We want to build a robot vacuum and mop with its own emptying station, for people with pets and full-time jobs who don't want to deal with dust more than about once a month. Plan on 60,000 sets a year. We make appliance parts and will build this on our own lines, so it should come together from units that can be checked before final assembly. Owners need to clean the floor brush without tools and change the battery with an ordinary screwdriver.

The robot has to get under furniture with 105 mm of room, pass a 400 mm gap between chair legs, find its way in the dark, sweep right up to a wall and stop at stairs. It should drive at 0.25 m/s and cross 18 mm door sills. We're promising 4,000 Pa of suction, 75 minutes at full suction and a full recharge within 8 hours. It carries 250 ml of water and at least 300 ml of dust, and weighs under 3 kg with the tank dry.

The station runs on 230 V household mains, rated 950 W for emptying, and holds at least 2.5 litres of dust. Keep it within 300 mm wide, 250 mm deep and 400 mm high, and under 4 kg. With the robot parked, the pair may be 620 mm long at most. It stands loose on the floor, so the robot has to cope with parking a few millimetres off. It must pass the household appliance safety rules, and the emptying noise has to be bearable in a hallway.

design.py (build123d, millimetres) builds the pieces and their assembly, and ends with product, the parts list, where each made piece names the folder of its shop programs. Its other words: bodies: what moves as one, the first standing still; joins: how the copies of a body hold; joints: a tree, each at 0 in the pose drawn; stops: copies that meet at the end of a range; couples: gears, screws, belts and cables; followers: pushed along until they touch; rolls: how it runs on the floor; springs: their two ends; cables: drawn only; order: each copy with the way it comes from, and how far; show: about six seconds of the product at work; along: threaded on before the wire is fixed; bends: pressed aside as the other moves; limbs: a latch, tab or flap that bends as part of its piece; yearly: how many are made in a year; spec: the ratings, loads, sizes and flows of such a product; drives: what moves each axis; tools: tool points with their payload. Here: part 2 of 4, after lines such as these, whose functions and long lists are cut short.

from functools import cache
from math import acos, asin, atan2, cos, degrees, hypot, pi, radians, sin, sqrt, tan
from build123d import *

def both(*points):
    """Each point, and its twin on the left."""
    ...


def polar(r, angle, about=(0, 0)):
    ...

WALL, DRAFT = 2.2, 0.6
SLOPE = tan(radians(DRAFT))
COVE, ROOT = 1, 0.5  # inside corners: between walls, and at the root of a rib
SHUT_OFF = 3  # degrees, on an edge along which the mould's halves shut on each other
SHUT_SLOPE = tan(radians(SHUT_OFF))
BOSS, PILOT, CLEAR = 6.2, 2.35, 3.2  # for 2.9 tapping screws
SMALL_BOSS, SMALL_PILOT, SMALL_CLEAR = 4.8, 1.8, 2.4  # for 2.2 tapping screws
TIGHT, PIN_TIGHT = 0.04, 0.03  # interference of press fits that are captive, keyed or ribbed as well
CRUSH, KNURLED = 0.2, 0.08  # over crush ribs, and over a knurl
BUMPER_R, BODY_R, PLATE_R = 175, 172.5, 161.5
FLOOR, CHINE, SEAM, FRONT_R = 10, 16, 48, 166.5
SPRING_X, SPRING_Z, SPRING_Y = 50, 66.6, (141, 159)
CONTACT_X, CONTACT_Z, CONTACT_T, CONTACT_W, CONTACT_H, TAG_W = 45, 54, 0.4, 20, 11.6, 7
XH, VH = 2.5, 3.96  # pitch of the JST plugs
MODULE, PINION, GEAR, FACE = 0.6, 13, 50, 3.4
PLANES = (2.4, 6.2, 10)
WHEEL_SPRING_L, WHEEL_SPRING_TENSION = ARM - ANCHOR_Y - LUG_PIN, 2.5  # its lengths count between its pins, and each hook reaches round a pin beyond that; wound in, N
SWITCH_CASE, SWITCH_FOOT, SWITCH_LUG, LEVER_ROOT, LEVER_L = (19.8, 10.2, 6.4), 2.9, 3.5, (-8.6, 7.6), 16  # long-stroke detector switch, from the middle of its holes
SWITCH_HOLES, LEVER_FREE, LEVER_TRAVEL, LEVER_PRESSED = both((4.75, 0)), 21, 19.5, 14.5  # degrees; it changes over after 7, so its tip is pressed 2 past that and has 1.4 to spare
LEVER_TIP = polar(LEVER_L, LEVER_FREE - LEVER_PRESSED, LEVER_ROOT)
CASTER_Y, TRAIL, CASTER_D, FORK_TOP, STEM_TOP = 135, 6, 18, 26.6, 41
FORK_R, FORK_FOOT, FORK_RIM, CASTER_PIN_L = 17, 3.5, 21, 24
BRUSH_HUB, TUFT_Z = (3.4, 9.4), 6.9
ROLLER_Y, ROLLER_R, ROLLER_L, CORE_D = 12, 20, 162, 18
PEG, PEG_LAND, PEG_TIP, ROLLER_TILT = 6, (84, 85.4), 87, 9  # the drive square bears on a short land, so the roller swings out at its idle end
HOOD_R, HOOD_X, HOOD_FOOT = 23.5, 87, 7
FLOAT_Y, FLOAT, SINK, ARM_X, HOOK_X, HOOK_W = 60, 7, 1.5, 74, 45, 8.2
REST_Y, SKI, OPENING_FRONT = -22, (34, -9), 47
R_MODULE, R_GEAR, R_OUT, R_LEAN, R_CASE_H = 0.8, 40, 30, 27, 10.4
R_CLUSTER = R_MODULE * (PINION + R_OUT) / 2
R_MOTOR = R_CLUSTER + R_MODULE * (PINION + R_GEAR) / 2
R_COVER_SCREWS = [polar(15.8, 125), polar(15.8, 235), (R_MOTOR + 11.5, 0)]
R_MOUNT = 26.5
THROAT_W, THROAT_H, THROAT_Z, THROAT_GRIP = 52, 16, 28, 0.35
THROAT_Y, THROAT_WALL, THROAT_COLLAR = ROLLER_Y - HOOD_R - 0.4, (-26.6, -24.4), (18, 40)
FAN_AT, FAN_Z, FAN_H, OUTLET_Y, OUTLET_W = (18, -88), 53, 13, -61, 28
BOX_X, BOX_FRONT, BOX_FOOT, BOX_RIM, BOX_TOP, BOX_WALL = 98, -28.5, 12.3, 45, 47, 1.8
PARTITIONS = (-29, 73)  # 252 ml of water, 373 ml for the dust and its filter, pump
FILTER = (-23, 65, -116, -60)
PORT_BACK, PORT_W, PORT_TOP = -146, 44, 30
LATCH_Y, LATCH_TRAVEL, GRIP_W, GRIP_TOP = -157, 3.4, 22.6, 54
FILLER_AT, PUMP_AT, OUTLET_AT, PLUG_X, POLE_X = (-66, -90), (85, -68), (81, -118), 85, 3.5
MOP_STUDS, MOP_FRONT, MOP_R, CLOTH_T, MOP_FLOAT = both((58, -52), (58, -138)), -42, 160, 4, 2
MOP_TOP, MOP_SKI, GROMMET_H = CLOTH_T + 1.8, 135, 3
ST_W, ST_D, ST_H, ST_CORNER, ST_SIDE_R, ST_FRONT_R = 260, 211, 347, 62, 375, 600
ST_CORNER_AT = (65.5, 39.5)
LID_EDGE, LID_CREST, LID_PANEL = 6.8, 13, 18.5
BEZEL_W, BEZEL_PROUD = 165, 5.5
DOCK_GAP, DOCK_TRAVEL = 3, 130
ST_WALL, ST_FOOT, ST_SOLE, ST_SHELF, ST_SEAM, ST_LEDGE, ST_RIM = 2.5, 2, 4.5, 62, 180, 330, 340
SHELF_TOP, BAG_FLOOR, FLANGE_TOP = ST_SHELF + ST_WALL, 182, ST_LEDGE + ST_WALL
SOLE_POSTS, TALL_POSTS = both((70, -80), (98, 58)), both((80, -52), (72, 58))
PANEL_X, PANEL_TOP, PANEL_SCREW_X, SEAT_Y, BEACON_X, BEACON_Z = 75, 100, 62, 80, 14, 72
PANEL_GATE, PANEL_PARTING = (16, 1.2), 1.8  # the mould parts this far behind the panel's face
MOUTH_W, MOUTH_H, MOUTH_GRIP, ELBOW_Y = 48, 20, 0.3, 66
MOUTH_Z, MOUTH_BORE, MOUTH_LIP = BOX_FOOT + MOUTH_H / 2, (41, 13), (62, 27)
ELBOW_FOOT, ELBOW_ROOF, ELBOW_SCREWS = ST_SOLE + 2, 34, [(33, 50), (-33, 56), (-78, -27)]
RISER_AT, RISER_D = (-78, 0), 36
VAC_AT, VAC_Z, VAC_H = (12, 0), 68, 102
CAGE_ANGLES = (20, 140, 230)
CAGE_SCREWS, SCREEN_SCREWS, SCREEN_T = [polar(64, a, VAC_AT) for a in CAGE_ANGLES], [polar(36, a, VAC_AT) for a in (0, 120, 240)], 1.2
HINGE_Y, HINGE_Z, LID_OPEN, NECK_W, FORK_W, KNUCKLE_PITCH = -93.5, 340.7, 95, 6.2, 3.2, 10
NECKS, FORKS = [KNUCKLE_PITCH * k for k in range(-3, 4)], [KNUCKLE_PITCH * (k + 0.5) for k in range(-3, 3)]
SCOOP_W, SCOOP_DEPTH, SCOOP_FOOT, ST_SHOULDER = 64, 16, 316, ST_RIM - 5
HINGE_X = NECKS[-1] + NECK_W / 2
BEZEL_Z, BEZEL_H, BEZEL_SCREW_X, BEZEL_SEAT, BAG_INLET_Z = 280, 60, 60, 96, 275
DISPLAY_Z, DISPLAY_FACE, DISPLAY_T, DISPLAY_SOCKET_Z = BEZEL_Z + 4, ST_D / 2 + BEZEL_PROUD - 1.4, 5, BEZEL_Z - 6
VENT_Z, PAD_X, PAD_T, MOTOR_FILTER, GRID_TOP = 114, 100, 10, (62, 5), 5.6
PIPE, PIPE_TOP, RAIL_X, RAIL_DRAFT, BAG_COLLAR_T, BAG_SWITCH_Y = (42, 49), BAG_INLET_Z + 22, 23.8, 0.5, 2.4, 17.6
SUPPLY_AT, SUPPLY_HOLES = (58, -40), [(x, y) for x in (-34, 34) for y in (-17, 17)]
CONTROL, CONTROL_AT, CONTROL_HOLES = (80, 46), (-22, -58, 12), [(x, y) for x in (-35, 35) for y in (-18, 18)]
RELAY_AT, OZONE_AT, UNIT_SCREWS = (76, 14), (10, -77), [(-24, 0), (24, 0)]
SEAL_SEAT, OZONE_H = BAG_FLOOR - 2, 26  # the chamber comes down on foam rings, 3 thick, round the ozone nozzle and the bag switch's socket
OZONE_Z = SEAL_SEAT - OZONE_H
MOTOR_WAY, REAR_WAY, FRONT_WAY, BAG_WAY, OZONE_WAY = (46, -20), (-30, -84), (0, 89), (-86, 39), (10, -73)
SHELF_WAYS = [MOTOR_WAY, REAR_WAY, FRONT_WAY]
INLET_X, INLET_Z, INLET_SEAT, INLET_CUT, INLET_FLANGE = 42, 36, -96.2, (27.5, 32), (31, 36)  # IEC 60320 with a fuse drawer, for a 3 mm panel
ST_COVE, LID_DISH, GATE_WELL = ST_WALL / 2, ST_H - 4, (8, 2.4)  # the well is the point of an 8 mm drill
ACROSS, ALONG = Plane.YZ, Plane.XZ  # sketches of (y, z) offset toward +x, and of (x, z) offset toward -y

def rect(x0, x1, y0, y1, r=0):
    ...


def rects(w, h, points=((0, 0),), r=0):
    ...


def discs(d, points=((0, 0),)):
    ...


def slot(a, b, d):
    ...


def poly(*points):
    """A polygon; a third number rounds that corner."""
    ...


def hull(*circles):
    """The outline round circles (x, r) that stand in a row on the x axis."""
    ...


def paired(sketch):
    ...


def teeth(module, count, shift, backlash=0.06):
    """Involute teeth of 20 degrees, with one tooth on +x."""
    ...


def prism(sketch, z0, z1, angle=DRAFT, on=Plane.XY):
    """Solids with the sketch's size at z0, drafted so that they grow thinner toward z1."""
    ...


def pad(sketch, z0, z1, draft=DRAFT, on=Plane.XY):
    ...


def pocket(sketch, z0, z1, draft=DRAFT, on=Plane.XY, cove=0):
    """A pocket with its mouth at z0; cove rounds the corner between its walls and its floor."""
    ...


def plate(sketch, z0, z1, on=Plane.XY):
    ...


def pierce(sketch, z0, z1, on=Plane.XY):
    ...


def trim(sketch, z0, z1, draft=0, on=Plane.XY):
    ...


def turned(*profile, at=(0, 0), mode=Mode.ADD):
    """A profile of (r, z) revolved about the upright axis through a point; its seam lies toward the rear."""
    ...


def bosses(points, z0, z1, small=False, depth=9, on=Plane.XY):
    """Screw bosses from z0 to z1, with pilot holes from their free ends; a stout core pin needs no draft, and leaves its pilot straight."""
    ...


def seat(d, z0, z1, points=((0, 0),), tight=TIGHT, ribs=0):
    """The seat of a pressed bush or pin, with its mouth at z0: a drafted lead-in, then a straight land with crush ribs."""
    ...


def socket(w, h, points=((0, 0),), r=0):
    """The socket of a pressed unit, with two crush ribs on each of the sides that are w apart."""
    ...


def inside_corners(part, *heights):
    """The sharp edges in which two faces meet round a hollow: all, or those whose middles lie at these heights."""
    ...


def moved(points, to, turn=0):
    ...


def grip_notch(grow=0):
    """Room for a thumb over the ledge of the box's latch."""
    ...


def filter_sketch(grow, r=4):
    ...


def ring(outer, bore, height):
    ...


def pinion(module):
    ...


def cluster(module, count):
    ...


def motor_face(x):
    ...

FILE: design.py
SPRINGS = {  # wire, outside, active coils, free and fitted length
    "wheel": (0.8, 7, 58, 48, WHEEL_SPRING_L), "bumper": (0.4, 6, 10, 24, SPRING_Y[1] - SPRING_Y[0]), "latch": (0.4, 5, 6, 14, 10.2), "contact": (0.45, 6.5, 8, 22, 18.5),
    "mop": (0.4, 6.8, 5, 11, BOX_FOOT - MOP_TOP)}


def spring(name):
    wire, outer, _, _, fitted = SPRINGS[name]
    return ring(outer, outer - 2 * wire, fitted)


@cache
def make_wheel_spring():
    return spring("wheel")


@cache
def make_bumper_spring():
    return spring("bumper")


# Caster and side brushes
def caster_pin_hole():
    return discs(3 - KNURLED, [(-TRAIL, CASTER_D / 2)])


def caster_slot(grow=0):
    return rect(-7.35 - grow, 7.35 + grow, -2 * FORK_R, CASTER_D / 2 - TRAIL + 0.8 + grow)


@cache
def make_caster_fork():
    """A bowl whose cone begins above the chassis' floor: a sill lifts it until the roller can climb."""
    bowl = (0, FORK_FOOT), (10, FORK_FOOT, 4), (FORK_R - 0.1, FLOOR + 1.5, 3), (FORK_R, FORK_RIM), (0, FORK_RIM)
    with BuildPart() as p:
        turned(*bowl)
        with BuildPart(mode=Mode.PRIVATE) as room:
            turned((0, FORK_FOOT + 1.9), (9.2, FORK_FOOT + 1.9), (FORK_R - 2, FLOOR + 2.2), (FORK_R - 1.9, FORK_RIM), (0, FORK_RIM))
            pocket(caster_slot(1.9), FORK_FOOT, FORK_RIM)
        add(room.part, mode=Mode.SUBTRACT)
        pad(discs(9), FORK_RIM, FORK_TOP)
        pocket(caster_slot(), FORK_FOOT, CASTER_D + 0.8)
        pierce(discs(4 - KNURLED), CASTER_D, FORK_TOP)
        pierce(caster_pin_hole(), -20, 20, ACROSS)
    return p.part


@cache
def make_caster_roller():
    r = CASTER_D / 2
    with BuildPart() as p:
        turned((1.58, -7.1), (3.3, -7.1), (3.45, -1), (r - 2.3, -1), (r - 2.1, -6.6), (r - 0.6, -6.6, 0.6), (r, 0), (r - 0.6, 6.6, 0.6), (r - 2.1, 6.6), (r - 2.3, 1), (3.45, 1), (3.3, 7.1), (1.58, 7.1))
    return p.part


STEM = [(0, 0), (1.7, 0), (2, 0.3), (2, 22.2), (2.4, 22.9), (2.4, 23.5), (1.9, 24.3), (0, 24.3)]  # its head snaps through the slit boss


@cache
def make_caster_stem():
    with BuildPart() as p:
        turned(*STEM)
    return p.part


def tuft_grooves():
    return paired(rect(6, 14, -1.55, 1.55))


@cache
def make_brush_hub():
    """Domed, so that it rides over a sill."""
    foot, top = BRUSH_HUB
    with BuildPart() as p:
        turned((0, foot), (5, foot, 3), (13, top - 1.5), (13, top), (0, top))
        with BuildPart(mode=Mode.PRIVATE) as room:
            turned((4.2, top), (4.3, foot + 1.7), (4.8, foot + 1.7), (11.4, top - 0.6), (11.5, top))
            pocket(rects(30, 6), foot, top)
        add(room.part, mode=Mode.SUBTRACT)
        pierce(tuft_grooves(), foot, TUFT_Z + 1.2)
        pierce(socket(4, 4), foot, top)
    return p.part


# Roller module. Its origin lies on the roller's axis.
def throat_section(grow, r=2):
    return rects(THROAT_W + 2 * grow, THROAT_H + 2 * grow, [(0, THROAT_Z - ROLLER_R)], r)


def hood_section(r):
    foot = HOOD_FOOT - ROLLER_R
    lean = (SLOPE if r == HOOD_R else -SLOPE) * foot
    return (discs(2 * r) & rect(-r, r, 0, r)) + poly((-r, 0), (-r - lean, foot), (r + lean, foot), (r, 0))


def cap_slot():
    foot, half = HOOD_FOOT - ROLLER_R, 5.9 + 6 * SHUT_SLOPE  # its sides lean above the axis, where the mould parts
    return poly((-half - 0.15, foot), (half + 0.15, foot), (half, 0), (5.9, 6, 2), (-5.9, 6, 2), (-half, 0))


def hood_end_holes():
    return discs(PILOT, both((R_MOUNT, 0)))


@cache
def make_roller_housing():
    foot, reach = HOOD_FOOT - ROLLER_R, FLOAT_Y - ROLLER_Y
    with BuildPart() as p:
        plate(hood_section(HOOD_R), -HOOD_X, HOOD_X, ACROSS)
        trim(poly((HOOD_X, -30), (HOOD_X, 30), (-HOOD_X + 0.35, 30), (-HOOD_X, 0), (-HOOD_X + 0.35, -30)), -40, 40, on=ALONG)
        plate(poly((-THROAT_W / 2, 0), (THROAT_W / 2, 0), (THROAT_W / 2 - 0.2, THROAT_H, 1.2), (-THROAT_W / 2 + 0.2, THROAT_H, 1.2)), 10, HOOD_R + 4, ALONG)
        plate(discs(BOSS, both((R_MOUNT, 0))) + rects(2 * R_MOUNT, 3), HOOD_X - 10, HOOD_X, ACROSS)
        # Pivot arms, the rest at the rear, and the catches of the guard
        arms = paired(rect(ARM_X - 1.5, ARM_X + 1.5, HOOD_R - 1.5, reach + 4))
        pad(arms, 0, 5.5)
        pad(arms, 0, -5.5)
        for s in (1, -1):
            plate(discs(5, [(reach, 0)]), s * ARM_X, s * (ARM_X + 6), ACROSS)
            for side in (1, -1):
                plate(poly((side * (HOOD_R - 1), 0), (side * (HOOD_R + 1), 0), (side * (HOOD_R + 1), -0.6), (side * (HOOD_R - 1), -4)), s * HOOK_X - 4, s * HOOK_X + 4, ACROSS)
        plate(rect(-74, -66, REST_Y - ROLLER_Y, -HOOD_R + 1), 0, 2.5)
        with BuildPart(mode=Mode.PRIVATE) as chamber:
            plate(hood_section(HOOD_R - 2), -HOOD_X, HOOD_X, ACROSS)
            trim(rects(2 * HOOD_X - 3.6, 60), foot, HOOD_R, DRAFT)
        add(chamber.part, mode=Mode.SUBTRACT)
        pocket(throat_section(-1.7, 1.5), HOOD_R + 4, 10, on=ALONG)
        pocket(hood_end_holes(), HOOD_X, HOOD_X - 9, on=ACROSS)
        pierce(discs(19.2) + poly((-9.6, 0), (-9.75, foot), (9.75, foot), (9.6, 0)), HOOD_X, HOOD_X - 3, ACROSS)
        pierce(cap_slot(), -HOOD_X - 1, -HOOD_X + 3, ACROSS)
    return p.part


@cache
def make_roller_guard():
    top, half = HOOD_FOOT - ROLLER_R, HOOD_R + 2.9
    hook = poly(*[(HOOD_R + y, z) for y, z in ((1.4, top), (2.9, top), (2.6, 3.6), (1.6, 3.6), (0.3, 1.5), (0.3, 1.05), (1.2, -0.25))])  # a ramp each way: it pulls off with 23 N
    with BuildPart() as p:
        plate(rect(-HOOD_X - 5, HOOD_X - 0.3, -half, half, 2) - rects(ROLLER_L - 3, 33, r=3), top, top - 2.4)
        # A ski along its front edge lifts it over sills and rugs
        plate(poly((half - 2, top), (half - 2, top - 2.4), (half + 0.4, top - 2.4), SKI, (SKI[0], SKI[1] + 1.2), (SKI[0] - 1.8, SKI[1] + 1.2), (half + 0.6, top)), -HOOD_X - 5, HOOD_X - 0.3, ACROSS)
        pierce(rects(9, 3.4, both((HOOK_X, HOOD_R - 0.3), (HOOK_X, 0.3 - HOOD_R))), top, top - 2.4)
        for s in (1, -1):
            with BuildPart(mode=Mode.PRIVATE) as hooks:
                plate(paired(hook), -HOOD_X, HOOD_X, ACROSS)
                trim(rects(HOOK_W, 80, [(s * HOOK_X, 0)]), top, 4, SHUT_OFF)
            add(hooks.part)
    return p.part


@cache
def make_guard_lip():
    with BuildPart() as p:
        plate(poly((0, 0), (5, 0), (5, -1.2), (2.2, -1.2), (3.6, -4), (2.6, -4), (0, -1)), -ROLLER_L / 2 + 2, ROLLER_L / 2 - 2, ACROSS)
    return p.part


def blade_section(play=0):
    root = CORE_D / 2 - 3.2
    return poly((-1.6 - play, root - play), (1.6 + play, root - play), (1.6 + play, root + 1.4 + play), (0.7 + play, root + 1.4 + play), (0.5 + play, ROLLER_R - 0.4),
                (-0.5 - play, ROLLER_R - 0.4), (-0.7 - play, root + 1.4 + play), (-1.6 - play, root + 1.4 + play))


def core_bore(grow=0):
    return discs(14 + grow) & rects(20, 8.4 + grow)


CORE_L = ROLLER_L - 3


@cache
def make_roller_core():
    with BuildPart() as p:
        plate(discs(CORE_D) - core_bore() - blade_section(0.05) - blade_section(0.05).rotate(Axis.Z, 180), -CORE_L / 2, CORE_L / 2)
    return p.part


@cache
def make_roller_blade():
    with BuildPart() as p:
        plate(blade_section(), -CORE_L / 2, CORE_L / 2)
    return p.part


def roller_end():
    """A flange that shuts the blades' slots, on a plug with two flats."""
    plate(discs(24), 0, 1.5)
    pad(core_bore(-0.06), 0, -8)


@cache
def make_drive_end():
    crown = PEG_LAND[1] - CORE_L / 2
    with BuildPart() as p:
        roller_end()
        pad(rects(PEG + 0.1, PEG + 0.1, r=0.65), 1.5, crown)
        pad(rects(PEG, PEG, r=0.6), crown, PEG_TIP - CORE_L / 2, ROLLER_TILT + 3)
        pocket(rects(9, 4.6, r=1.5), -8, -0.3)
        pocket(discs(2.2), -1, 5)
    return p.part


@cache
def make_idle_end():
    with BuildPart() as p:
        roller_end()
        pierce(discs(3 - KNURLED), -8, 1.5)
        pocket(rects(2, 4.4, both((4.2, 0)), 0.6), -8, -0.3)
    return p.part


@cache
def make_bearing_cap():
    """Sits in the slot of the housing's end wall, on the guard."""
    foot = HOOD_FOOT - ROLLER_R
    with BuildPart() as p:
        plate(rect(-8.5, 8.5, foot, 8.5, 2), 0, 1.2)
        pad(rect(-5.9, 5.9, foot + 0.1, 5.9, 2), 1.2, 4.2)
        pad(discs(9), 4.2, 6)
        pocket(rect(-4, 4, foot + 1.8, -5, 1), 4.2, 1.2)
        seat(6, 0, 4, ribs=4)
        pocket(discs(3.6), 4, 4.8, 2)
    return p.part


def roller_case_outline(grow=0):
    return hull((0, 15.2 + grow), (R_CLUSTER, 19.1 + grow), (R_MOTOR, 13.5 + grow))


def roller_mounts():
    return [polar(R_MOUNT, R_LEAN + a) for a in (-90, 90)]


@cache
def make_roller_case():
    with BuildPart() as p:
        pad(roller_case_outline(), 0, R_CASE_H)
        pad(slot(*roller_mounts(), 7), 0, 2)
        pocket(roller_case_outline(-1.8), R_CASE_H, 2)
        bosses(R_COVER_SCREWS, 0, R_CASE_H, small=True, depth=7)
        pad(discs(19), 0, -4)
        plate(discs(5.6, [(R_CLUSTER, 0)]), 2, PLANES[0] - 0.1)
        seat(15, -4, 2, ribs=6)
        pierce(discs(2 - PIN_TIGHT, [(R_CLUSTER, 0)]) + motor_face(R_MOTOR) + discs(CLEAR, roller_mounts()), 0, PLANES[0])
    return p.part


@cache
def make_roller_cover():
    with BuildPart() as p:
        plate(roller_case_outline() + discs(SMALL_BOSS, R_COVER_SCREWS), R_CASE_H, R_CASE_H + 1.8)
        plate(discs(5.6, [(R_CLUSTER, 0)]), R_CASE_H, PLANES[0] + 2 * FACE + 0.75)
        pad(rect(-5, -3, -4, 4), R_CASE_H, PLANES[0] + FACE + 0.2)  # thrust rib of the output gear
        plate(discs(4.4, [(R_CLUSTER, 0)]), R_CASE_H + 1.8, R_CASE_H + 2.9)
        pierce(discs(2.15, [(R_CLUSTER, 0)]) + discs(SMALL_CLEAR, R_COVER_SCREWS), R_CASE_H - 1, R_CASE_H + 1.8)
    return p.part


@cache
def make_roller_pinion():
    return pinion(R_MODULE)


@cache
def make_roller_cluster():
    return cluster(R_MODULE, R_GEAR)


@cache
def make_roller_gear():
    """The output gear, with its journal and the roller's square socket, whose mouth is flared."""
    mouth, land, floor = [x - HOOD_X - PLANES[0] for x in (HOOD_X - 4, PEG_LAND[0], PEG_TIP + 0.3)]
    with BuildPart() as p:
        plate(teeth(R_MODULE, R_OUT, -0.25), 0, FACE)
        plate(discs(14), 0, -0.3)
        pad(discs(11.94), -0.3, mouth, 0.5)
        pocket(rects(PEG + 0.3, PEG + 0.3, r=0.4), land, floor)
        pocket(rects(PEG + 0.3, PEG + 0.3, r=0.4), land, mouth, -20)
        pocket(discs(5), floor, 1.6)
    return p.part


@cache
def make_pivot_cap():
    with BuildPart() as p:
        plate(rect(-3.9, 3.9, -15, 4, 1.5) - discs(CLEAR), 0, 2)
    return p.part


def throat_body(grow, flare=2):
    folds = [(0, 0), (3.6, 0), (5.5, 3), (7.5, 0), (9.5, 3), (11.5, 0), (15.7, 0), (17.25, flare)]
    return loft([(Plane.XY.offset(z) * rects(THROAT_W + 2 * (grow + g), THROAT_H + 2 * (grow + g), r=1.5 + grow + g)).face() for z, g in folds], ruled=True, mode=Mode.PRIVATE)


def throat_bore():
    """In the cuff its lower corners are square, like the spigot's."""
    with BuildPart() as p:
        add(throat_body(-THROAT_GRIP))
        plate(rect(THROAT_GRIP - THROAT_W / 2, THROAT_W / 2 - THROAT_GRIP, THROAT_GRIP - THROAT_H / 2, 0), 0, 3.6)
    return p.part


@cache
def make_throat():
    """A thin silicone bellows from the housing's spigot to a collar in the bay's wall, with a lip that the box presses back and the vacuum presses on; z runs rearward."""
    rear, front = [THROAT_Y - y for y in THROAT_WALL]
    collar = lambda half, more=0: rect(-half, half, THROAT_COLLAR[0] - THROAT_Z - more, THROAT_COLLAR[1] - THROAT_Z + more)
    with BuildPart() as p:
        add(throat_body(0.75, 1.8))
        plate(rects(THROAT_W + 2.6, THROAT_H + 2.6, r=2.8), 0, 3.6)
        plate(collar(THROAT_W / 2 + 5.5), front - 1, front)
        plate(collar(THROAT_W / 2 + 2.1), front, rear)
        plate(collar(THROAT_W / 2 + 5.5, 2.2), rear, rear + 1)
        add(throat_bore(), mode=Mode.SUBTRACT)
    return p.part


# Dust and water box with its mop
def box_outline(inset=0):
    with BuildSketch() as s:
        Circle(BODY_R - inset)
        add(rect(-BOX_X + inset, BOX_X - inset, -200, BOX_FRONT - inset), mode=Mode.INTERSECT)
        fillet(s.vertices(), 4 - min(inset, 2))
    return s.sketch


def intake_window():
    return rects(THROAT_W - 4, THROAT_H - 3, [(0, THROAT_Z)], 2)


def port_tunnel():
    return rect(-PORT_W / 2, PORT_W / 2, BOX_FOOT + BOX_WALL, PORT_TOP, 1.5)


def port_window():
    return rect(-PORT_W / 2 + 4, PORT_W / 2 - 4, BOX_FOOT + BOX_WALL + 2.4, PORT_TOP - 1.5, 1.5)


FLAP_T, INTAKE_FLAP, PORT_FLAP = 1.2, (THROAT_W + 2, 28), (PORT_W - 4, 17.2)
INTAKE_FLAP_Y, PORT_FLAP_Y = BOX_FRONT - BOX_WALL - 0.35 - FLAP_T / 2, PORT_BACK - FLAP_T / 2
TUBE_D, TUBE_NOTCH, TUBE_Y, TUBE_Z, NOZZLE_Z = 3, 6, -127, BOX_RIM - 3.5, BOX_FOOT + BOX_WALL + 18
STUD_HEAD = BOX_FOOT + GROMMET_H + MOP_FLOAT  # its underside
FILTER_TAB, DISH_DEPTH = (45, FILTER[3] + 12), 7
DIRECTOR, MELT_GROOVE = (0.85, 0.4), (1.2, 0.25)  # ultrasonic weld: the ridge's width and height over the joint, the groove's width and depth


def tube_notch(grow, top):
    """A U round the tube's axis."""
    r = TUBE_NOTCH / 2 + grow
    return (discs(2 * r) & rect(-r, r, -r, 0)) + poly((-r, 0), (r, 0), (r + 0.1, top), (-r - 0.1, top))


def box_notches(out=3):
    """Notches in the outer wall, for the latch's thumb piece and the pump's contact pads."""
    latch, pads = rect(-GRIP_W / 2, GRIP_W / 2, -BODY_R - out, LATCH_Y), rect(PLUG_X - 6.1, PLUG_X + 6.1, BOX_FRONT - 3, BOX_FRONT + out)
    return prism(latch, BOX_RIM, PORT_TOP + BOX_WALL + 0.6) + prism(pads, BOX_RIM, SEAM - 10)

@cache
def make_box_tub():
    floor, shelf = BOX_FOOT + BOX_WALL, PORT_TOP + BOX_WALL
    inside, near, far = box_outline(0.9), GRIP_W / 2 + 1.6, PORT_W / 2 - 0.1
    coring = (near, -169), (far, -169), (far, PORT_BACK - 5.8), (16.9, PORT_BACK - 5.8), (16.9, LATCH_Y - 6.9), (near, LATCH_Y - 6.9)  # beside the latch's pocket
    with BuildPart() as p:
        pad(box_outline(), BOX_RIM, BOX_FOOT)
        pocket(box_outline(BOX_WALL), BOX_RIM, floor)
        pad(rects(2, 200, [(x, -100) for x in PARTITIONS]) & inside, floor, BOX_RIM)
        pad(rects(23, 1.6, [(PUMP_AT[0], PUMP_AT[1] + y) for y in (-12, 12)]), floor, floor + 6)  # the pump's saddles
        # The emptying port's tunnel, with the latch's pocket on its roof
        pad(rect(-PORT_W / 2 - 2, PORT_W / 2 + 2, -180, PORT_BACK + 2) & inside, floor, shelf)
        fillet(inside_corners(p.part, floor, (floor + BOX_RIM) / 2), BOX_WALL / 2)
        pad(rect(-PORT_W / 2 - 1.7, PORT_W / 2 + 1.7, -180, PORT_BACK + 1.7) & inside, shelf, BOX_RIM)
        pocket(rect(-PORT_W / 2 + 0.1, PORT_W / 2 - 0.1, PORT_BACK - 4.2, PORT_BACK + 0.1, COVE), BOX_RIM, shelf)
        pocket(rect(-15.3, 15.3, LATCH_Y - 5.3, LATCH_Y + 5.3, COVE), BOX_RIM, shelf, cove=ROOT)
        add(box_notches(), mode=Mode.SUBTRACT)
        pocket(paired(poly(*[(x, y, COVE) for x, y in coring])), BOX_RIM, shelf, cove=ROOT)
        plate(discs(3.6, [(0, LATCH_Y)]), shelf, shelf + 2.5)
        pocket(port_tunnel(), BODY_R + 1, -PORT_BACK, on=ALONG)
        pierce(port_window(), -PORT_BACK, -PORT_BACK - 3, ALONG)
        pierce(rects(PORT_FLAP[0], FLAP_T, [(0, PORT_FLAP_Y)]), PORT_TOP - 0.5, shelf)
        pierce(intake_window(), -BOX_FRONT - 1, -BOX_FRONT + 3, ALONG)
        # Blind sockets of the mop's studs, the water outlet, and notches for the tube's seals
        pad(discs(11.6, MOP_STUDS), floor, floor + GROMMET_H)
        pad(discs(9.6, MOP_STUDS), floor + GROMMET_H, STUD_HEAD + MOP_FLOAT + 2 + BOX_WALL)
        pierce(discs(8, MOP_STUDS), BOX_FOOT, BOX_FOOT + GROMMET_H)
        pocket(discs(6, MOP_STUDS), BOX_FOOT + GROMMET_H, STUD_HEAD + MOP_FLOAT + 2, cove=ROOT)
        plate(discs(3.6, [OUTLET_AT]), floor, floor + 3)
        pierce(discs(1.6, [OUTLET_AT]), BOX_FOOT, floor + 3)
        for x in PARTITIONS:
            pierce(Pos(TUBE_Y, TUBE_Z) * tube_notch(0, BOX_RIM - TUBE_Z), x - 2, x + 2, ACROSS)
    return p.part


@cache
def make_tube_seal():
    """Fills a partition's notch, 0.3 tight all round and on the tube; the welded top presses it down by 0.4."""
    top = BOX_RIM - TUBE_Z + 0.4
    with BuildPart() as p:
        plate(tube_notch(0.3, top), -0.75, 0.75)
        for s in (1, -1):
            plate(tube_notch(1.5, top), s * 0.75, s * 1.9)
        pierce(discs(TUBE_D - 0.3), -2, 2)
    return p.part


def plug_head(grow=0):
    """With the tab that it is pulled by."""
    return discs(25.4 + 2 * grow) + rect(-5 - grow, 5 + grow, -24 - grow, 0, 3 + grow)


def frame_flange(grow=0):
    """With the tab that it is lifted by."""
    x, y = FILTER_TAB
    return filter_sketch(2.4 + grow) + rect(x - 7 - grow, x + 7 + grow, FILTER[3] - 5, y + grow, 2.5 + grow)


def finger_dishes(grow=0):
    """Hollows under the ends of both tabs."""
    return rects(22 + 2 * grow, 19 + 2 * grow, [(FILLER_AT[0], FILLER_AT[1] - 27), (FILTER_TAB[0], FILTER_TAB[1] + 4)], 7 + grow)


@cache
def make_box_top():
    with BuildPart() as p:
        plate(box_outline(), BOX_RIM, BOX_TOP)
        plate(filter_sketch(4.2, 6), BOX_RIM, BOX_RIM - 1.2)
        # Three tongues locate the top for welding
        plate(rects(1.2, 80, [(-BOX_X + BOX_WALL + 0.7, -85), (BOX_X - BOX_WALL - 0.7, -85)]) + rects(40, 1.2, [(-65, BOX_FRONT - BOX_WALL - 0.7)]), BOX_RIM, BOX_RIM - 1.5)
        pad(finger_dishes(1.8), BOX_RIM, BOX_TOP - DISH_DEPTH - 1.8, 8)
        plate(rect(FILTER_TAB[0] - 9, FILTER_TAB[0] + 9, FILTER[3] + 2, FILTER_TAB[1]), BOX_RIM, BOX_RIM - 1.2)
        pocket(finger_dishes(), BOX_TOP, BOX_TOP - DISH_DEPTH, 8)
        pierce(frame_flange(0.2), BOX_TOP, BOX_TOP - 1.5)
        pierce(filter_sketch(0.2), BOX_TOP, BOX_RIM - 2)
        pierce(Pos(FILLER_AT) * plug_head(0.3) + rects(INTAKE_FLAP[0] + 2, 3.4, [(0, INTAKE_FLAP_Y - 0.5)]), BOX_TOP, BOX_TOP - 0.9)
        pierce(discs(18, [FILLER_AT]) + rects(INTAKE_FLAP[0], FLAP_T, [(0, INTAKE_FLAP_Y)]) + rects(14.6, 4.6, [(0, LATCH_Y + 1.8)]) + grip_notch(), BOX_TOP, BOX_RIM)
        pierce(discs(1, [(FILLER_AT[0], FILLER_AT[1] + 20)]), BOX_TOP, BOX_RIM)  # vent of the tank
        pierce(poly((BOX_FRONT - 1.2, BOX_TOP), (BOX_FRONT, BOX_TOP), (BOX_FRONT, BOX_TOP - 1.1)), -BOX_X, BOX_X, ACROSS)  # leads the box in under the seal
    return p.part


def weld_seam(width):
    """Along the middle of the tub's outer wall, partitions and tunnel, less their notches."""
    outer, inner = box_outline((BOX_WALL - width) / 2), box_outline((BOX_WALL + width) / 2)
    tunnel = lambda grow: rect(-PORT_W / 2 - 0.75 - grow, PORT_W / 2 + 0.75 + grow, -200, PORT_BACK + 0.8 + grow, COVE + grow)
    notches = rects(4, TUBE_NOTCH + 0.2, [(x, TUBE_Y) for x in PARTITIONS]) + rects(12.2, 6, [(PLUG_X, BOX_FRONT)])
    return (outer - inner) + (outer & (rects(width, 200, [(x, -100) for x in PARTITIONS]) + tunnel(width / 2))) - tunnel(-width / 2) - notches


def box_top_blank():
    """The top as moulded: an energy director stands in a groove, which its melt fills when it is welded on the tub."""
    floor = BOX_RIM + MELT_GROOVE[1]
    with BuildPart() as p:
        add(make_box_top())
        pocket(weld_seam(MELT_GROOVE[0]), BOX_RIM, floor)
        pad(weld_seam(DIRECTOR[0]), floor, BOX_RIM - DIRECTOR[1], 30)
    return p.part


@cache
def make_filter_frame():
    middle = (FILTER[0] + FILTER[1]) / 2
    with BuildPart() as p:
        plate(frame_flange(), BOX_TOP, BOX_TOP - 1.5)
        pad(filter_sketch(0), BOX_TOP - 1.5, BOX_TOP - 13.5)
        pocket(filter_sketch(-1.5, 2.5), BOX_TOP, BOX_TOP - 12)
        pierce(rects(25, FILTER[3] - FILTER[2] - 9, [(middle + x, FAN_AT[1]) for x in (-27.5, 0, 27.5)], 2), BOX_TOP - 12, BOX_TOP - 14)
    return p.part


MESH_T = 0.5


@cache
def make_filter_mesh():  # woven nylon, which keeps hair and fluff out of the pleats
    with BuildPart() as p:
        plate(filter_sketch(-1.8, 2.4), 0, MESH_T)
    return p.part


def flap(width, length):
    """A silicone leaf with a neck that is tight in its slot; z = 0 is under its head."""
    plate(rect(-width / 2, width / 2, -length, 0), -FLAP_T / 2, FLAP_T / 2, ALONG)
    plate(rects(width, FLAP_T + 0.3), 0, -1.1)


@cache
def make_intake_flap():
    with BuildPart() as p:
        flap(*INTAKE_FLAP)
        plate(rects(INTAKE_FLAP[0] + 1.6, 3, [(0, -0.5)]), 0, 0.9)
    return p.part


@cache
def make_port_flap():
    with BuildPart() as p:
        flap(*PORT_FLAP)
        plate(rect(-PORT_FLAP[0] / 2 - 0.8, PORT_FLAP[0] / 2 + 0.8, -2.2, FLAP_T / 2 + 0.15), 0, 1.2)
    return p.part


@cache
def make_fill_plug():
    with BuildPart() as p:
        plate(plug_head(), 0, 0.9)
        turned((0, 0), (9.3, 0), (9.3, -3.2), (8.4, -4.5), (7, -4.5), (6.9, -0.8), (0, -0.8))
    return p.part


LEDGE_Z = -6.6


def latch_ledge():
    return rect(0.3 - GRIP_W / 2, GRIP_W / 2 - 0.3, -BODY_R - LATCH_Y + 0.5, -4)


@cache
def make_box_latch():
    """A thumb on its ledge and a finger in the emptying port pinch it down, out of the deck's slot, and pull the box; z = 0 is its shoulder under the box's top.

    The box rests back against the hook, and has 0.5 to spare ahead in which the hook springs in.
    """
    with BuildPart() as p:
        pad(rects(30, 10, r=1), 0, -9)
        pad(latch_ledge(), LEDGE_Z, -9)
        pad(latch_ledge() & rect(-20, 20, -5.15, 0), LEDGE_Z, 0)
        plate(latch_ledge() & rect(-20, 20, -20, -BODY_R - LATCH_Y + 2.1), LEDGE_Z, LEDGE_Z + 1.6)
        pocket(rect(-13.3, 13.3, -3.4, 3.4, 1), -9, -3)
        plate(poly((0, -1), (4, -1), (4, 2.6), (0.8, 5.1), (0, 5.1)), -7, 7, ACROSS)
        pierce(rect(-13, -4, -3, 3, 1) + rect(4, 13, -3, 3, 1), -3, -1.8)
    return p.part


@cache
def make_latch_spring():
    return spring("latch")


def mop_outline(inset=0):
    with BuildSketch() as s:
        Circle(MOP_R - inset)
        add(rect(-200, 200, -200, MOP_FRONT - inset), mode=Mode.INTERSECT)
        fillet(s.vertices(), 10)
    return s.sketch


def mop_ski():
    return poly((MOP_FRONT - 4, CLOTH_T), (MOP_FRONT - 2, CLOTH_T), (MOP_FRONT + 3, MOP_TOP + 1), (MOP_FRONT + 3, MOP_TOP + 2), (MOP_FRONT + 1, MOP_TOP + 2), (MOP_FRONT - 2.6, MOP_TOP), (MOP_FRONT - 4, MOP_TOP))


@cache
def make_mop_plate():
    """Floats under the box on four springs, 3 N in all; the gutter's rim is its upper stop."""
    gutter = OUTLET_AT[1]
    drips = [(x, gutter) for x in range(-72, 73, 36)]
    with BuildPart() as p:
        plate(mop_outline(2), CLOTH_T, MOP_TOP)
        plate(mop_ski(), -MOP_SKI, MOP_SKI, ACROSS)
        pad(rect(-90, 90, gutter - 5, gutter + 5, 4) - rect(-88.6, 88.6, gutter - 3.6, gutter + 3.6, 2.6), MOP_TOP, BOX_FOOT - MOP_FLOAT)
        plate(discs(4, drips), MOP_TOP, MOP_TOP + 1.5)  # weirs: the gutter fills from end to end before any hole runs
        plate(discs(6.04, MOP_STUDS), MOP_TOP, MOP_TOP + 0.8)  # each grips the end coil of a spring
        pad(discs(5.6, MOP_STUDS), MOP_TOP + 0.8, BOX_FOOT - MOP_FLOAT - 0.5)
        plate(rect(-120, 120, -64, -62.8), MOP_TOP, MOP_TOP + 2)
        pierce(discs(1.6, drips) + discs(3 - TIGHT, MOP_STUDS), CLOTH_T, BOX_FOOT)
    return p.part


STUD_L = STUD_HEAD - CLOTH_T - 0.2
STUD = [(0, 0), (1.2, 0), (1.5, 0.3), (1.5, STUD_L - 0.2), (2.2, STUD_L + 0.5), (2.2, STUD_L + 0.8), (1.4, STUD_L + 1.7), (0, STUD_L + 1.7)]  # its head pops through the grommet, both ways


@cache
def make_mop_stud():
    with BuildPart() as p:
        turned(*STUD)
    return p.part


@cache
def make_mop_spring():
    return spring("mop")


@cache
def make_mop_cloth():
    with BuildPart() as p:
        plate(mop_outline(), 0, CLOTH_T)
    return p.part


# Station
def plan(inset=0):
    """The station's outline: four corners between bowed sides."""
    x, y = ST_CORNER_AT
    side, front = degrees(atan2(y, x - ST_W / 2 + ST_SIDE_R)), degrees(atan2(y - ST_D / 2 + ST_FRONT_R, x))
    a, mid, b = [polar(ST_CORNER - inset, turn, ST_CORNER_AT) for turn in (side, (side + front) / 2, front)]
    with BuildSketch() as s:
        with BuildLine():
            for way in (1, -1):
                ThreePointArc((way * a[0], -a[1]), (way * (ST_W / 2 - inset), 0), (way * a[0], a[1]))
                ThreePointArc((-b[0], way * b[1]), (0, way * (ST_D / 2 - inset)), (b[0], way * b[1]))
                for end in (1, -1):
                    ThreePointArc(*[(way * u, end * v) for u, v in (a, mid, b)])
        make_face()
    return s.sketch


def lean(z):
    """How far the station's wall has drawn in at a height."""
    return SLOPE * (z - ST_SOLE)


def slope(run, rise):
    return degrees(atan2(run, rise))


def panel_outline(play=0):
    return poly((-PANEL_X + play, ST_SOLE), (PANEL_X - play, ST_SOLE), (PANEL_X - 1 - play, PANEL_TOP - play, 14), (-PANEL_X + 1 + play, PANEL_TOP - play, 14))


def vents():
    return rects(3, 22, [(y, VENT_Z + z) for y in range(-28, 29, 8) for z in (-26, 0, 26)])


def inlet_window():
    return rects(INLET_FLANGE[0] + 2, INLET_FLANGE[1] + 2, [(INLET_X, INLET_Z)], 3)


@cache
def make_lower_shell():
    with BuildPart() as p:
        pad(plan(), ST_SOLE, ST_SEAM)
        pad(plan(lean(ST_SEAM) + ST_WALL + 0.1), ST_SEAM, ST_SEAM + 5)
        pocket(plan(ST_WALL), ST_SOLE, ST_SEAM - 2.2)
        pocket(plan(lean(ST_SEAM) + ST_WALL + 1.9), ST_SEAM - 2.2, ST_SEAM + 5)
        # Opening of the docking panel, exhaust vents and mains inlet
        pierce(panel_outline(), -ST_D / 2 + 15, -ST_D / 2 - 1, ALONG)
        pierce(vents(), -ST_W / 2, ST_W / 2, ACROSS)
        pierce(inlet_window(), ST_D / 2 - 12, ST_D / 2, ALONG)
    return p.part


def bezel_holes():
    """For the bezel's screws and the display's socket."""
    return discs(CLEAR, both((BEZEL_SCREW_X, BEZEL_Z))) + rects(16, 12, [(0, DISPLAY_SOCKET_Z)], 2)


def scoop(grow=0):
    """A hollow in the front, in which the fingers get under the lid's edge."""
    return rect(-SCOOP_W / 2 - grow, SCOOP_W / 2 + grow, ST_D / 2 - SCOOP_DEPTH - grow, ST_D / 2 + 30, 10 + grow)


def bevelled_rim(inset=0):
    return prism(plan(lean(ST_SHOULDER) + inset), ST_SHOULDER, ST_RIM, slope(LID_EDGE - 1.1 - lean(ST_SHOULDER), ST_RIM - ST_SHOULDER))


@cache
def make_upper_shell():
    with BuildPart() as p:
        pad(plan(lean(ST_SEAM)), ST_SEAM, ST_SHOULDER)
        add(bevelled_rim())
        pocket(plan(lean(ST_SEAM) + ST_WALL), ST_SEAM, ST_LEDGE - ST_WALL, cove=ST_COVE)
        pocket(plan(LID_EDGE - 0.3), ST_RIM, ST_LEDGE, cove=ST_COVE)
        pierce(plan(14), ST_LEDGE - ST_WALL, ST_LEDGE)
        pad(scoop(ST_WALL) & plan(4.2), ST_LEDGE, SCOOP_FOOT - ST_WALL)
        pocket(scoop(), ST_RIM, SCOOP_FOOT)
        pad(rects(8, 3, both((BEZEL_SCREW_X, BEZEL_SEAT + 1))), ST_LEDGE - 1, BEZEL_Z - 4)  # flat seats for the bezel's screws
        pierce(bezel_holes(), -ST_D / 2 + 12, -ST_D / 2, ALONG)
    return p.part


@cache
def make_lid():
    edge, dish, under = ST_RIM + 1, ST_H - 2.5, ST_RIM - 1.5
    under_panel = prism(plan(LID_PANEL - 1), under, dish, 0)[0]
    with BuildPart() as p:
        plate(plan(LID_EDGE), under, edge)
        pad(plan(LID_EDGE), edge, ST_H, slope(LID_CREST - LID_EDGE - 0.4, ST_H - edge))
        with BuildPart(mode=Mode.PRIVATE) as room:
            plate(plan(LID_EDGE + 2.3), under, edge)
            pad(plan(LID_EDGE + 2.3), edge, dish, slope(3.4, dish - edge))
            pocket(rects(FORK_W, 9, [(x, HINGE_Y - 1) for x in FORKS]), dish, under)
        add(room.part, mode=Mode.SUBTRACT)
        pad(plan(LID_CREST + 0.4), dish, edge, slope(3.4, dish - edge))
        pocket(plan(LID_CREST + 0.2), ST_H, dish, slope(LID_PANEL - LID_CREST - 0.2, ST_H - dish))
        pierce(plan(LID_PANEL), dish, LID_DISH)
        # The lip that it is lifted by carries the shell's rim on across the scoop, with a seam at each end
        with BuildPart(mode=Mode.PRIVATE) as lip:
            add(bevelled_rim())
            add(bevelled_rim(2.4), mode=Mode.SUBTRACT)
            trim(scoop(-0.3), ST_SHOULDER, ST_RIM, DRAFT)
        add(lip.part)
        # Sealing rib, the stop that keeps the vacuum from crushing the gasket, and stiffening ribs
        pad(plan(20.8) - plan(22.8), edge, FLANGE_TOP + 2)
        pad((plan(18) - plan(19.4)) & rect(-200, 200, -40, 200), edge, FLANGE_TOP)
        pad((rects(1.4, 200, [(x, 0) for x in range(-75, 76, 30)]) + rects(260, 1.4, [(0, y) for y in (-40, 0, 40)])) & plan(25), edge, edge - 6)
        fillet(inside_corners(p.part, edge).filter_by(lambda e: under_panel.is_inside(e.position_at(0.5))), ROOT)
        # The sprue is drilled off in a well under the panel
        well_r, well_tip = GATE_WELL[0] / 2, LID_DISH - GATE_WELL[1]
        turned((0, edge), (well_r + 0.5, edge), (1.5, well_tip - 1.4), (0, well_tip - 1.4))
        turned((0, LID_DISH), (well_r, LID_DISH), (0, well_tip), mode=Mode.SUBTRACT)
        # The forks hang on the hinge bar; the lid's weight, and its stop on the shell's rim, both press them home
        pierce(discs(3.2, [(HINGE_Y, HINGE_Z)]) + rect(HINGE_Y - 1.46, HINGE_Y + 1.46, under, HINGE_Z), -HINGE_X - 0.5, HINGE_X + 0.5, ACROSS)
    return p.part


@cache
def make_lid_panel():
    with BuildPart() as p:
        plate(plan(LID_PANEL + 0.1), 0, 1.5)
    return p.part


@cache
def make_lid_gasket():
    with BuildPart() as p:
        plate(plan(19.6) - plan(24), 0, 3)
    return p.part


def bezel_outline(inset=0):
    return rects(BEZEL_W - 2 * inset, BEZEL_H - 2 * inset, [(0, BEZEL_Z)], 14 - inset)


def bezel_face(inset=0):
    """The bezel's front is bowed like the wall, and rounds into it at its ends."""
    with BuildSketch() as s:
        add(discs(2 * (ST_FRONT_R - inset), [(0, ST_D / 2 + BEZEL_PROUD - ST_FRONT_R)]) & rect(inset - 92, 92 - inset, 40, 130))
        fillet(s.vertices().filter_by_position(Axis.Y, 80, 130), 30 - inset)
    return s.sketch


@cache
def make_display_bezel():
    with BuildPart() as p:
        pad(bezel_outline(), -90, -116, on=ALONG)
        trim(bezel_face(), 0, ST_H)
        with BuildPart(mode=Mode.PRIVATE) as room:
            pad(bezel_outline(2), -90, -116, on=ALONG)
            trim(bezel_face(2), 0, ST_H)
            pocket(discs(BOSS + 0.3, both((BEZEL_SCREW_X, BEZEL_Z))), -116, -90, on=ALONG)
        add(room.part, mode=Mode.SUBTRACT)
        pocket(plan(), ST_SOLE, ST_H)
        pierce(discs(PILOT, both((BEZEL_SCREW_X, BEZEL_Z))), -98, -106.2, on=ALONG)
        pierce(rects(64, 30, [(0, DISPLAY_Z)], 2), -100, -116, ALONG)
    return p.part


# Station, inside
def elbow_outline(inset=0):
    half, (x, y) = MOUTH_W / 2 + 3.3 - inset, RISER_AT
    r, front, corner = RISER_D / 2 + 3 - inset, ELBOW_Y - inset, 3.5 - inset
    return poly((half, front, corner), (-half, front, corner), (-half, y + r, 12 + inset), (x - r, y + r, r - 1), (x - r, y - r, r - 1), (half, y - r, 40 - inset))


def mouth_window():
    return rects(MOUTH_W - 2 * MOUTH_GRIP, MOUTH_H - 2 * MOUTH_GRIP, [(0, MOUTH_Z)], 4.4 - MOUTH_GRIP)


def elbow_ears():
    return rects(12, 9, [(x - 1.5 * (1 if x > 0 else -1), y) for x, y in ELBOW_SCREWS[:2]], 2) + rects(9, 12, [(ELBOW_SCREWS[2][0], ELBOW_SCREWS[2][1] + 1.5)], 2)


@cache
def make_soleplate():
    upright = [(s * (CONTACT_X + PANEL_SCREW_X) / 2, SEAT_Y - 1.1) for s in (1, -1)]
    with BuildPart() as p:
        plate(plan(), ST_SOLE, ST_FOOT)
        pad(plan(ST_WALL + 0.15) - plan(ST_WALL + 2) - rect(-PANEL_X - 2, PANEL_X + 2, 60, 120) - rects(46, 40, [(INLET_X, INLET_SEAT)]), ST_SOLE, ST_SOLE + 5)
        bosses(SOLE_POSTS, ST_SOLE, ST_SHELF)
        bosses(ELBOW_SCREWS + moved(SUPPLY_HOLES, SUPPLY_AT) + moved(CONTROL_HOLES, CONTROL_AT[:2]) + moved(UNIT_SCREWS, RELAY_AT), ST_SOLE, CONTROL_AT[2], depth=8.5)
        # Uprights that carry the docking panel and seat the contacts' springs
        pad(rects(34, 3.2, upright) + paired(rect(68.3, 70.5, 62, SEAT_Y - 1) + rect(36.5, 38.7, 62, SEAT_Y - 1)), ST_SOLE, ST_SHELF - 2)
        pocket(rects(CLEAR + 0.1, 6, both((PANEL_SCREW_X, SEAT_Y - 1))), ST_SHELF - 2, CONTACT_Z - CLEAR / 2)
        pocket(rects(2, 6, both((CONTACT_X, SEAT_Y - 1))), ST_SHELF - 2, CONTACT_Z - 1)
        pocket(rects(PANEL_GATE[0] + 2, PANEL_GATE[1] + 0.6, [(0, ST_D / 2 - PANEL_PARTING)]), ST_SOLE, ST_SOLE - 0.7)  # room for the vestige of the panel's gate
        # Cradle of the mains inlet
        top = INLET_Z + INLET_CUT[1] / 2
        pad(rects(40, 3.6, [(INLET_X, INLET_SEAT + 1.5)]) + rects(2.4, 12, [(INLET_X + x, INLET_SEAT + 6) for x in (-18.8, 18.8)]), ST_SOLE, top)
        pocket(rects(INLET_CUT[0] + 0.5, 8, [(INLET_X, INLET_SEAT)]), top, top - INLET_CUT[1])
    return p.part


@cache
def make_elbow_duct():
    roof, ear = ELBOW_ROOF, CONTROL_AT[2]
    with BuildPart() as p:
        pad(elbow_outline(), ELBOW_FOOT, roof + 2)
        pad(discs(RISER_D + 4.2, [RISER_AT]), roof + 2, roof + 10)
        plate(elbow_ears(), ear, ear + 2)
        pocket(elbow_outline(2), ELBOW_FOOT, roof)
        pocket(discs(RISER_D + 0.25, [RISER_AT]), roof + 10, roof + 2)
        pierce(discs(RISER_D - 4, [RISER_AT]) + discs(CLEAR, ELBOW_SCREWS), ear, roof + 2)
        pierce(mouth_window(), 3.5 - ELBOW_Y, -ELBOW_Y, ALONG)
    return p.part


@cache
def make_duct_seal():  # 3 thick, squeezed to 2
    with BuildPart() as p:
        plate(elbow_outline(-1.3) - elbow_outline(3), 0, 3)
    return p.part


RISER_L = BAG_FLOOR - ELBOW_ROOF - 2


@cache
def make_riser():
    return ring(RISER_D, RISER_D - 4, RISER_L)


MOUTH_FACE = ST_D / 2 - ELBOW_Y + 6


LINER_L, LINER_WALL, LINER_DRAFT = MOUTH_FACE - 1, 1.8, 0.5


def liner_section(z, grow=0):
    """The liner's bore, which narrows toward the robot by its draft."""
    grow += (LINER_L - z) * tan(radians(LINER_DRAFT))
    return rects(MOUTH_BORE[0] + 2 * grow, MOUTH_BORE[1] + 2 * grow, r=1.2 + grow)


@cache
def make_mouth_liner():
    """Bears the vacuum, and keeps the sleeve tight in the windows of the duct and the panel."""
    with BuildPart() as p:
        pad(liner_section(0, LINER_WALL), 0, LINER_L, LINER_DRAFT)
        pocket(liner_section(0), 0, LINER_L, LINER_DRAFT)
    return p.part


def lofted(*sections):
    return loft([(Plane.XY.offset(z) * sketch).face() for z, sketch in sections], ruled=True, mode=Mode.PRIVATE)


def mouth_bore():
    stretched, neck = LINER_WALL - 0.1, liner_section(LINER_L)
    return lofted((0, liner_section(0, stretched)), (LINER_L, liner_section(LINER_L, stretched)), (MOUTH_FACE + 2.4, neck), (MOUTH_FACE + 10, neck))


def docked_robot(grow=0):
    """The robot's rear, less the 1.5 by which it presses the lip back."""
    return discs(2 * (BODY_R - 1.5 + grow), [(0, MOUTH_FACE + DOCK_GAP + BODY_R)])


@cache
def make_mouth():
    """A silicone sleeve with a bowed lip on a folding neck; the lip still covers the port's rim when the robot stands 3 higher or lower, or 8 aside. z runs toward the robot."""
    sleeve, neck = rects(MOUTH_W, MOUTH_H, r=4.4), liner_section(LINER_L, 1)
    with BuildPart() as p:
        plate(rects(*MOUTH_LIP, r=8), MOUTH_FACE, MOUTH_FACE + 10)
        trim(docked_robot(1.2), -20, 20, on=ALONG)
        add(lofted((0, sleeve), (MOUTH_FACE - 0.6, sleeve), (MOUTH_FACE + 2.6, neck), (MOUTH_FACE + 10, neck)))
        add(mouth_bore(), mode=Mode.SUBTRACT)
        pierce(docked_robot(), -20, 20, ALONG)
    return p.part


@cache
def make_dock_panel():
    contacts, screws = both((CONTACT_X, CONTACT_Z)), both((PANEL_SCREW_X, CONTACT_Z))
    with BuildPart() as p:
        plate(panel_outline(0.2), -90, -110, ALONG)
        trim(plan(), ST_SOLE, PANEL_TOP, DRAFT)
        pocket(plan(ST_WALL), ST_SOLE, PANEL_TOP)
        pad(discs(11.4, contacts), -101.8, -SEAT_Y, on=ALONG)
        bosses(screws, -100.4, -SEAT_Y, depth=18, on=ALONG)
        pocket(discs(7.8, contacts), -SEAT_Y, -100, on=ALONG)
        pierce(discs(5.25, contacts) + mouth_window() + rects(20.1, 8.1, both((BEACON_X, BEACON_Z)), 2), -99, -110, ALONG)
    return p.part


PLUNGER = [(0, 0), (1.5, 0), (1.5, 14.5), (3.5, 14.5), (3.5, 16), (2.5, 16), (2.5, 31.4), (1.7, 32.4), (0, 32.4)]
PLUNGER_TRAVEL = 4


@cache
def make_dock_contact():
    with BuildPart() as p:
        turned(*PLUNGER)
    return p.part


@cache
def make_contact_spring():
    return spring("contact")


@cache
def make_shelf():
    with BuildPart() as p:
        plate(plan(lean(ST_SHELF) + ST_WALL + 0.4), ST_SHELF, SHELF_TOP)
        pad(discs(16, TALL_POSTS), SHELF_TOP, BAG_FLOOR - 10)
        bosses(TALL_POSTS, BAG_FLOOR - 10, BAG_FLOOR)
        pocket(discs(12, TALL_POSTS), ST_SHELF, BAG_FLOOR - 12)
        pad(discs(50, [VAC_AT]) - discs(46, [VAC_AT]), SHELF_TOP, VAC_Z + 5)
        pad(paired(rect(PAD_X - 2, PAD_X, -32, 32)), SHELF_TOP, SHELF_TOP + 14)
        pad(rects(20, 1.8, [(INLET_X, INLET_SEAT + 1.5)]), ST_SHELF, INLET_Z + INLET_CUT[1] / 2)  # keeps the mains inlet down in its cradle
        # Hollow posts lift the ozone generator and the bag switch's socket to the chamber's floor
        pad(discs(13, moved(UNIT_SCREWS, OZONE_AT)), SHELF_TOP, OZONE_Z - 9)
        bosses(moved(UNIT_SCREWS, OZONE_AT), OZONE_Z - 9, OZONE_Z)
        pocket(discs(9, moved(UNIT_SCREWS, OZONE_AT)), ST_SHELF, OZONE_Z - 11)
        pad(discs(20, [BAG_WAY]), SHELF_TOP, SEAL_SEAT)
        pocket(discs(16, [BAG_WAY]), ST_SHELF, SEAL_SEAT - 2.8)
        fillet(inside_corners(p.part, SHELF_TOP), COVE)
        bosses(CAGE_SCREWS, SHELF_TOP, SHELF_TOP + 7.5, depth=8.5)
        pierce(rects(2 * XH + 2.4, 2.3 * XH + 0.1, [BAG_WAY]), SEAL_SEAT - 2.8, SEAL_SEAT)
        pierce(discs(CLEAR, SOLE_POSTS) + discs(RISER_D + 0.6, [RISER_AT]) + discs(12, SHELF_WAYS), ST_SHELF, SHELF_TOP)
    return p.part


def cage_ears():
    return Sketch() + [slot(polar(54, a, VAC_AT), screw, 9) for a, screw in zip(CAGE_ANGLES, CAGE_SCREWS)]


@cache
def make_motor_cage():
    roof, ear = VAC_Z + VAC_H + 6, SHELF_TOP + 7.5
    with BuildPart() as p:
        pad(discs(117, [VAC_AT]), SHELF_TOP, roof + ST_WALL)
        plate(cage_ears(), ear, ear + ST_WALL)
        pocket(discs(112.4, [VAC_AT]), SHELF_TOP, roof, cove=ST_COVE)
        fillet(p.edges().group_by(Axis.Z)[-1], ST_COVE + ST_WALL)
        pad(discs(BOSS, SCREEN_SCREWS), roof + ST_WALL, BAG_FLOOR)
        pierce(discs(PILOT, SCREEN_SCREWS), BAG_FLOOR, roof)
        pocket(rects(44, 130, [VAC_AT]), SHELF_TOP, SHELF_TOP + 36, SHUT_OFF)
        pierce(discs(36, [VAC_AT]) + discs(CLEAR, CAGE_SCREWS), ear, roof + ST_WALL)
    return p.part


@cache
def make_motor_seat():
    with BuildPart() as p:
        turned((8, 0), (23.03, 0, COVE), (23.03 + 9 * SLOPE, 9), (17.5, 9), (17.5, VAC_Z - SHELF_TOP), (8, VAC_Z - SHELF_TOP))
    return p.part


@cache
def make_motor_collar():
    with BuildPart() as p:
        turned((18, 0), (51.7, 0), (51.7, -8), (55, -8), (55, 4), (53, 6), (24, 6), (23, 7.2), (20, 7.2), (19, 6), (18, 6))  # the bead is squeezed flat
    return p.part


@cache
def make_cage_seal():
    return ring(60, 36, 5)


@cache
def make_sound_pad():
    with BuildPart() as p:
        plate(rects(64, 100, r=4), 0, PAD_T)
    return p.part


@cache
def make_exhaust_filter():  # fine open-cell foam, stuck over a side's vents
    with BuildPart() as p:
        plate(rects(72, 88, r=4), 0, 8)
    return p.part


@cache
def make_floor_seal():
    return ring(18, 11, 3)


def hinge_window():
    """An opening in the chamber's flange, through which the mould reaches the underside of the hinge."""
    return rect(-HINGE_X - 0.7, HINGE_X + 0.7, HINGE_Y - 2.3, HINGE_Y + 3.5)


@cache
def make_bag_chamber():
    floor, foot = BAG_FLOOR + ST_WALL, FLANGE_TOP - HINGE_Z
    # Swan necks carry the hinge bar: the lid's rim swings in under them. A gusset under each takes its load to the wall.
    neck = poly(*[(HINGE_Y + y, HINGE_Z + z) for y, z in ((0, -1.55), (2.9, -1.8), (3.3, foot), (7.6, foot), (7.1, -0.4), (5.4, -0.4), (3, 1.8), (0, 1.55))]) + discs(3.1, [(HINGE_Y, HINGE_Z)])
    gusset = poly((HINGE_Y + 3.7, ST_LEDGE), (HINGE_Y + 10, ST_LEDGE), (HINGE_Y + 10, ST_LEDGE - 14))
    with BuildPart() as p:
        plate(plan(LID_EDGE + 0.1), ST_LEDGE, FLANGE_TOP)
        chamfer(p.edges().group_by(Axis.Z)[0], ST_COVE)  # clears the corner of the shell's ledge
        pad(plan(21), ST_LEDGE, BAG_FLOOR)
        fillet(inside_corners(p.part, ST_LEDGE), ST_COVE)
        fillet(p.edges().group_by(Axis.Z)[0], ST_COVE + ST_WALL)
        pierce(scoop(0.1), ST_LEDGE, FLANGE_TOP)
        for section, width, z0, z1 in ((neck, NECK_W, FLANGE_TOP, ST_H), (gusset, 2, ST_LEDGE, ST_LEDGE - 14)):
            with BuildPart(mode=Mode.PRIVATE) as row:
                plate(section, -2 * HINGE_X, 2 * HINGE_X, ACROSS)
                trim(rects(width, 30, [(x, HINGE_Y) for x in NECKS]), z0, z1, DRAFT)
            add(row.part)
        pocket(plan(24), FLANGE_TOP, floor, cove=ST_COVE)
        pocket(hinge_window(), ST_LEDGE, FLANGE_TOP, SHUT_OFF)
        plate(discs(3, [(HINGE_Y, HINGE_Z)]), NECKS[0], NECKS[-1], ACROSS)
        # Ribs keep the bag off the floor, so that the air leaves it all round
        pad(Sketch() + [Pos(VAC_AT) * Rot(Z=a) * rect(43, 69, -0.8, 0.8) for a in range(-135, 136, 30)], floor, floor + 7)
        pad(discs(RISER_D + 7, [RISER_AT]), BAG_FLOOR, BAG_FLOOR - 6)
        fillet(inside_corners(p.part, floor, BAG_FLOOR), ROOT)
        pocket(discs(RISER_D + 0.25, [RISER_AT]), BAG_FLOOR - 6, BAG_FLOOR)
        pierce(discs(RISER_D - 4, [RISER_AT]) + discs(36, [VAC_AT]) + discs(CLEAR, TALL_POSTS + SCREEN_SCREWS) + discs(6, [OZONE_WAY]) + discs(11, [BAG_WAY]), BAG_FLOOR, floor)
    return p.part

@cache
def make_inlet_screen():
    """Its screws tie the chamber's floor down on the cage's seal. The motor's filter lies on its grid, and its fingers keep the bag off the filter."""
    r, rim = MOTOR_FILTER[0] / 2 - 0.3, GRID_TOP + MOTOR_FILTER[1] - 1
    with BuildPart() as p:
        turned((0, GRID_TOP), (r, GRID_TOP), (r + 0.1, rim), (r + 1.7, rim), (r + 1.9, SCREEN_T), (40, SCREEN_T), (40, 0), (r + 0.1, 0), (r, GRID_TOP - 1.8), (0, GRID_TOP - 1.8))
        with BuildSketch(mode=Mode.PRIVATE) as slots, PolarLocations(19.5, 12):
            Rectangle(19, 3.4)
        with BuildSketch(mode=Mode.PRIVATE) as fingers, PolarLocations(r + 0.9, 12, start_angle=15):
            Rectangle(1.3, 6)
        pad(fingers.sketch, rim, rim + 3.4)
        pad(discs(3.6), GRID_TOP, rim + 3.4)
        pierce(slots.sketch + discs(CLEAR, [(x - VAC_AT[0], y - VAC_AT[1]) for x, y in SCREEN_SCREWS]), 0, GRID_TOP)
        pierce(rect(-41, -39.7, -10, 10), 0, SCREEN_T)  # a flat for the gate
    return p.part


@cache
def make_motor_filter():  # washable open-cell foam; it is picked out between the screen's fingers
    return ring(MOTOR_FILTER[0], 3.4, MOTOR_FILTER[1])


def bag_inlet():
    return discs(30, [(0, BAG_INLET_Z)])


def collar_face(z):
    """The back of the bag's collar, from the standpipe's middle: the seal presses the collar against the rails, which lean by their draft."""
    return RAIL_X - BAG_COLLAR_T + (z - BAG_FLOOR - ST_WALL) * tan(radians(RAIL_DRAFT))


BAG_SWITCH_Z = PIPE_TOP + SWITCH_CASE[0] / 2
BAG_SWITCH_X, BAG_SWITCH_SEAT = collar_face(BAG_SWITCH_Z - LEVER_TIP[0]) - LEVER_TIP[1] - 0.15, BAG_SWITCH_Y - SWITCH_CASE[2] / 2


def bag_switch_holes():
    return discs(SMALL_PILOT, [(BAG_SWITCH_X, BAG_SWITCH_Z + z) for z, _ in SWITCH_HOLES])


@cache
def make_standpipe():
    """Leads the dust up to the bag's collar, which slides down between its rails and its seal."""
    foot, (w, d) = BAG_FLOOR + ST_WALL, PIPE
    with BuildPart() as p:
        pad(rects(w, d, r=4), foot, PIPE_TOP)
        plate(rects(w + 4, d + 11, r=4), foot, foot + 2)
        for s in (1, -1):
            pad(poly(*[(u, s * v) for u, v in ((17, 20), (20.6, 20), (20.6, 26.3), (RAIL_X, 26.3), (RAIL_X, 22.5), (27.4, 22.5), (27.4, 29.8), (17, 29.8))]), foot, PIPE_TOP - 10, RAIL_DRAFT)
        pocket(rects(w - 4.4, d - 4.4, r=2.4), foot, PIPE_TOP - 2)
        pierce(bag_inlet(), 16, 22, ACROSS)
        pad(rects(SMALL_BOSS, 7.6, [(BAG_SWITCH_X, BAG_SWITCH_SEAT - 3.8)], 0.5), PIPE_TOP, BAG_SWITCH_Z + 7.5, 0.5)
        pierce(bag_switch_holes(), 8 - BAG_SWITCH_SEAT, -BAG_SWITCH_SEAT, ALONG)
    return p.part


@cache
def make_bag_seal():  # 3 thick, squeezed to 2.1
    return ring(40, 30, 3)
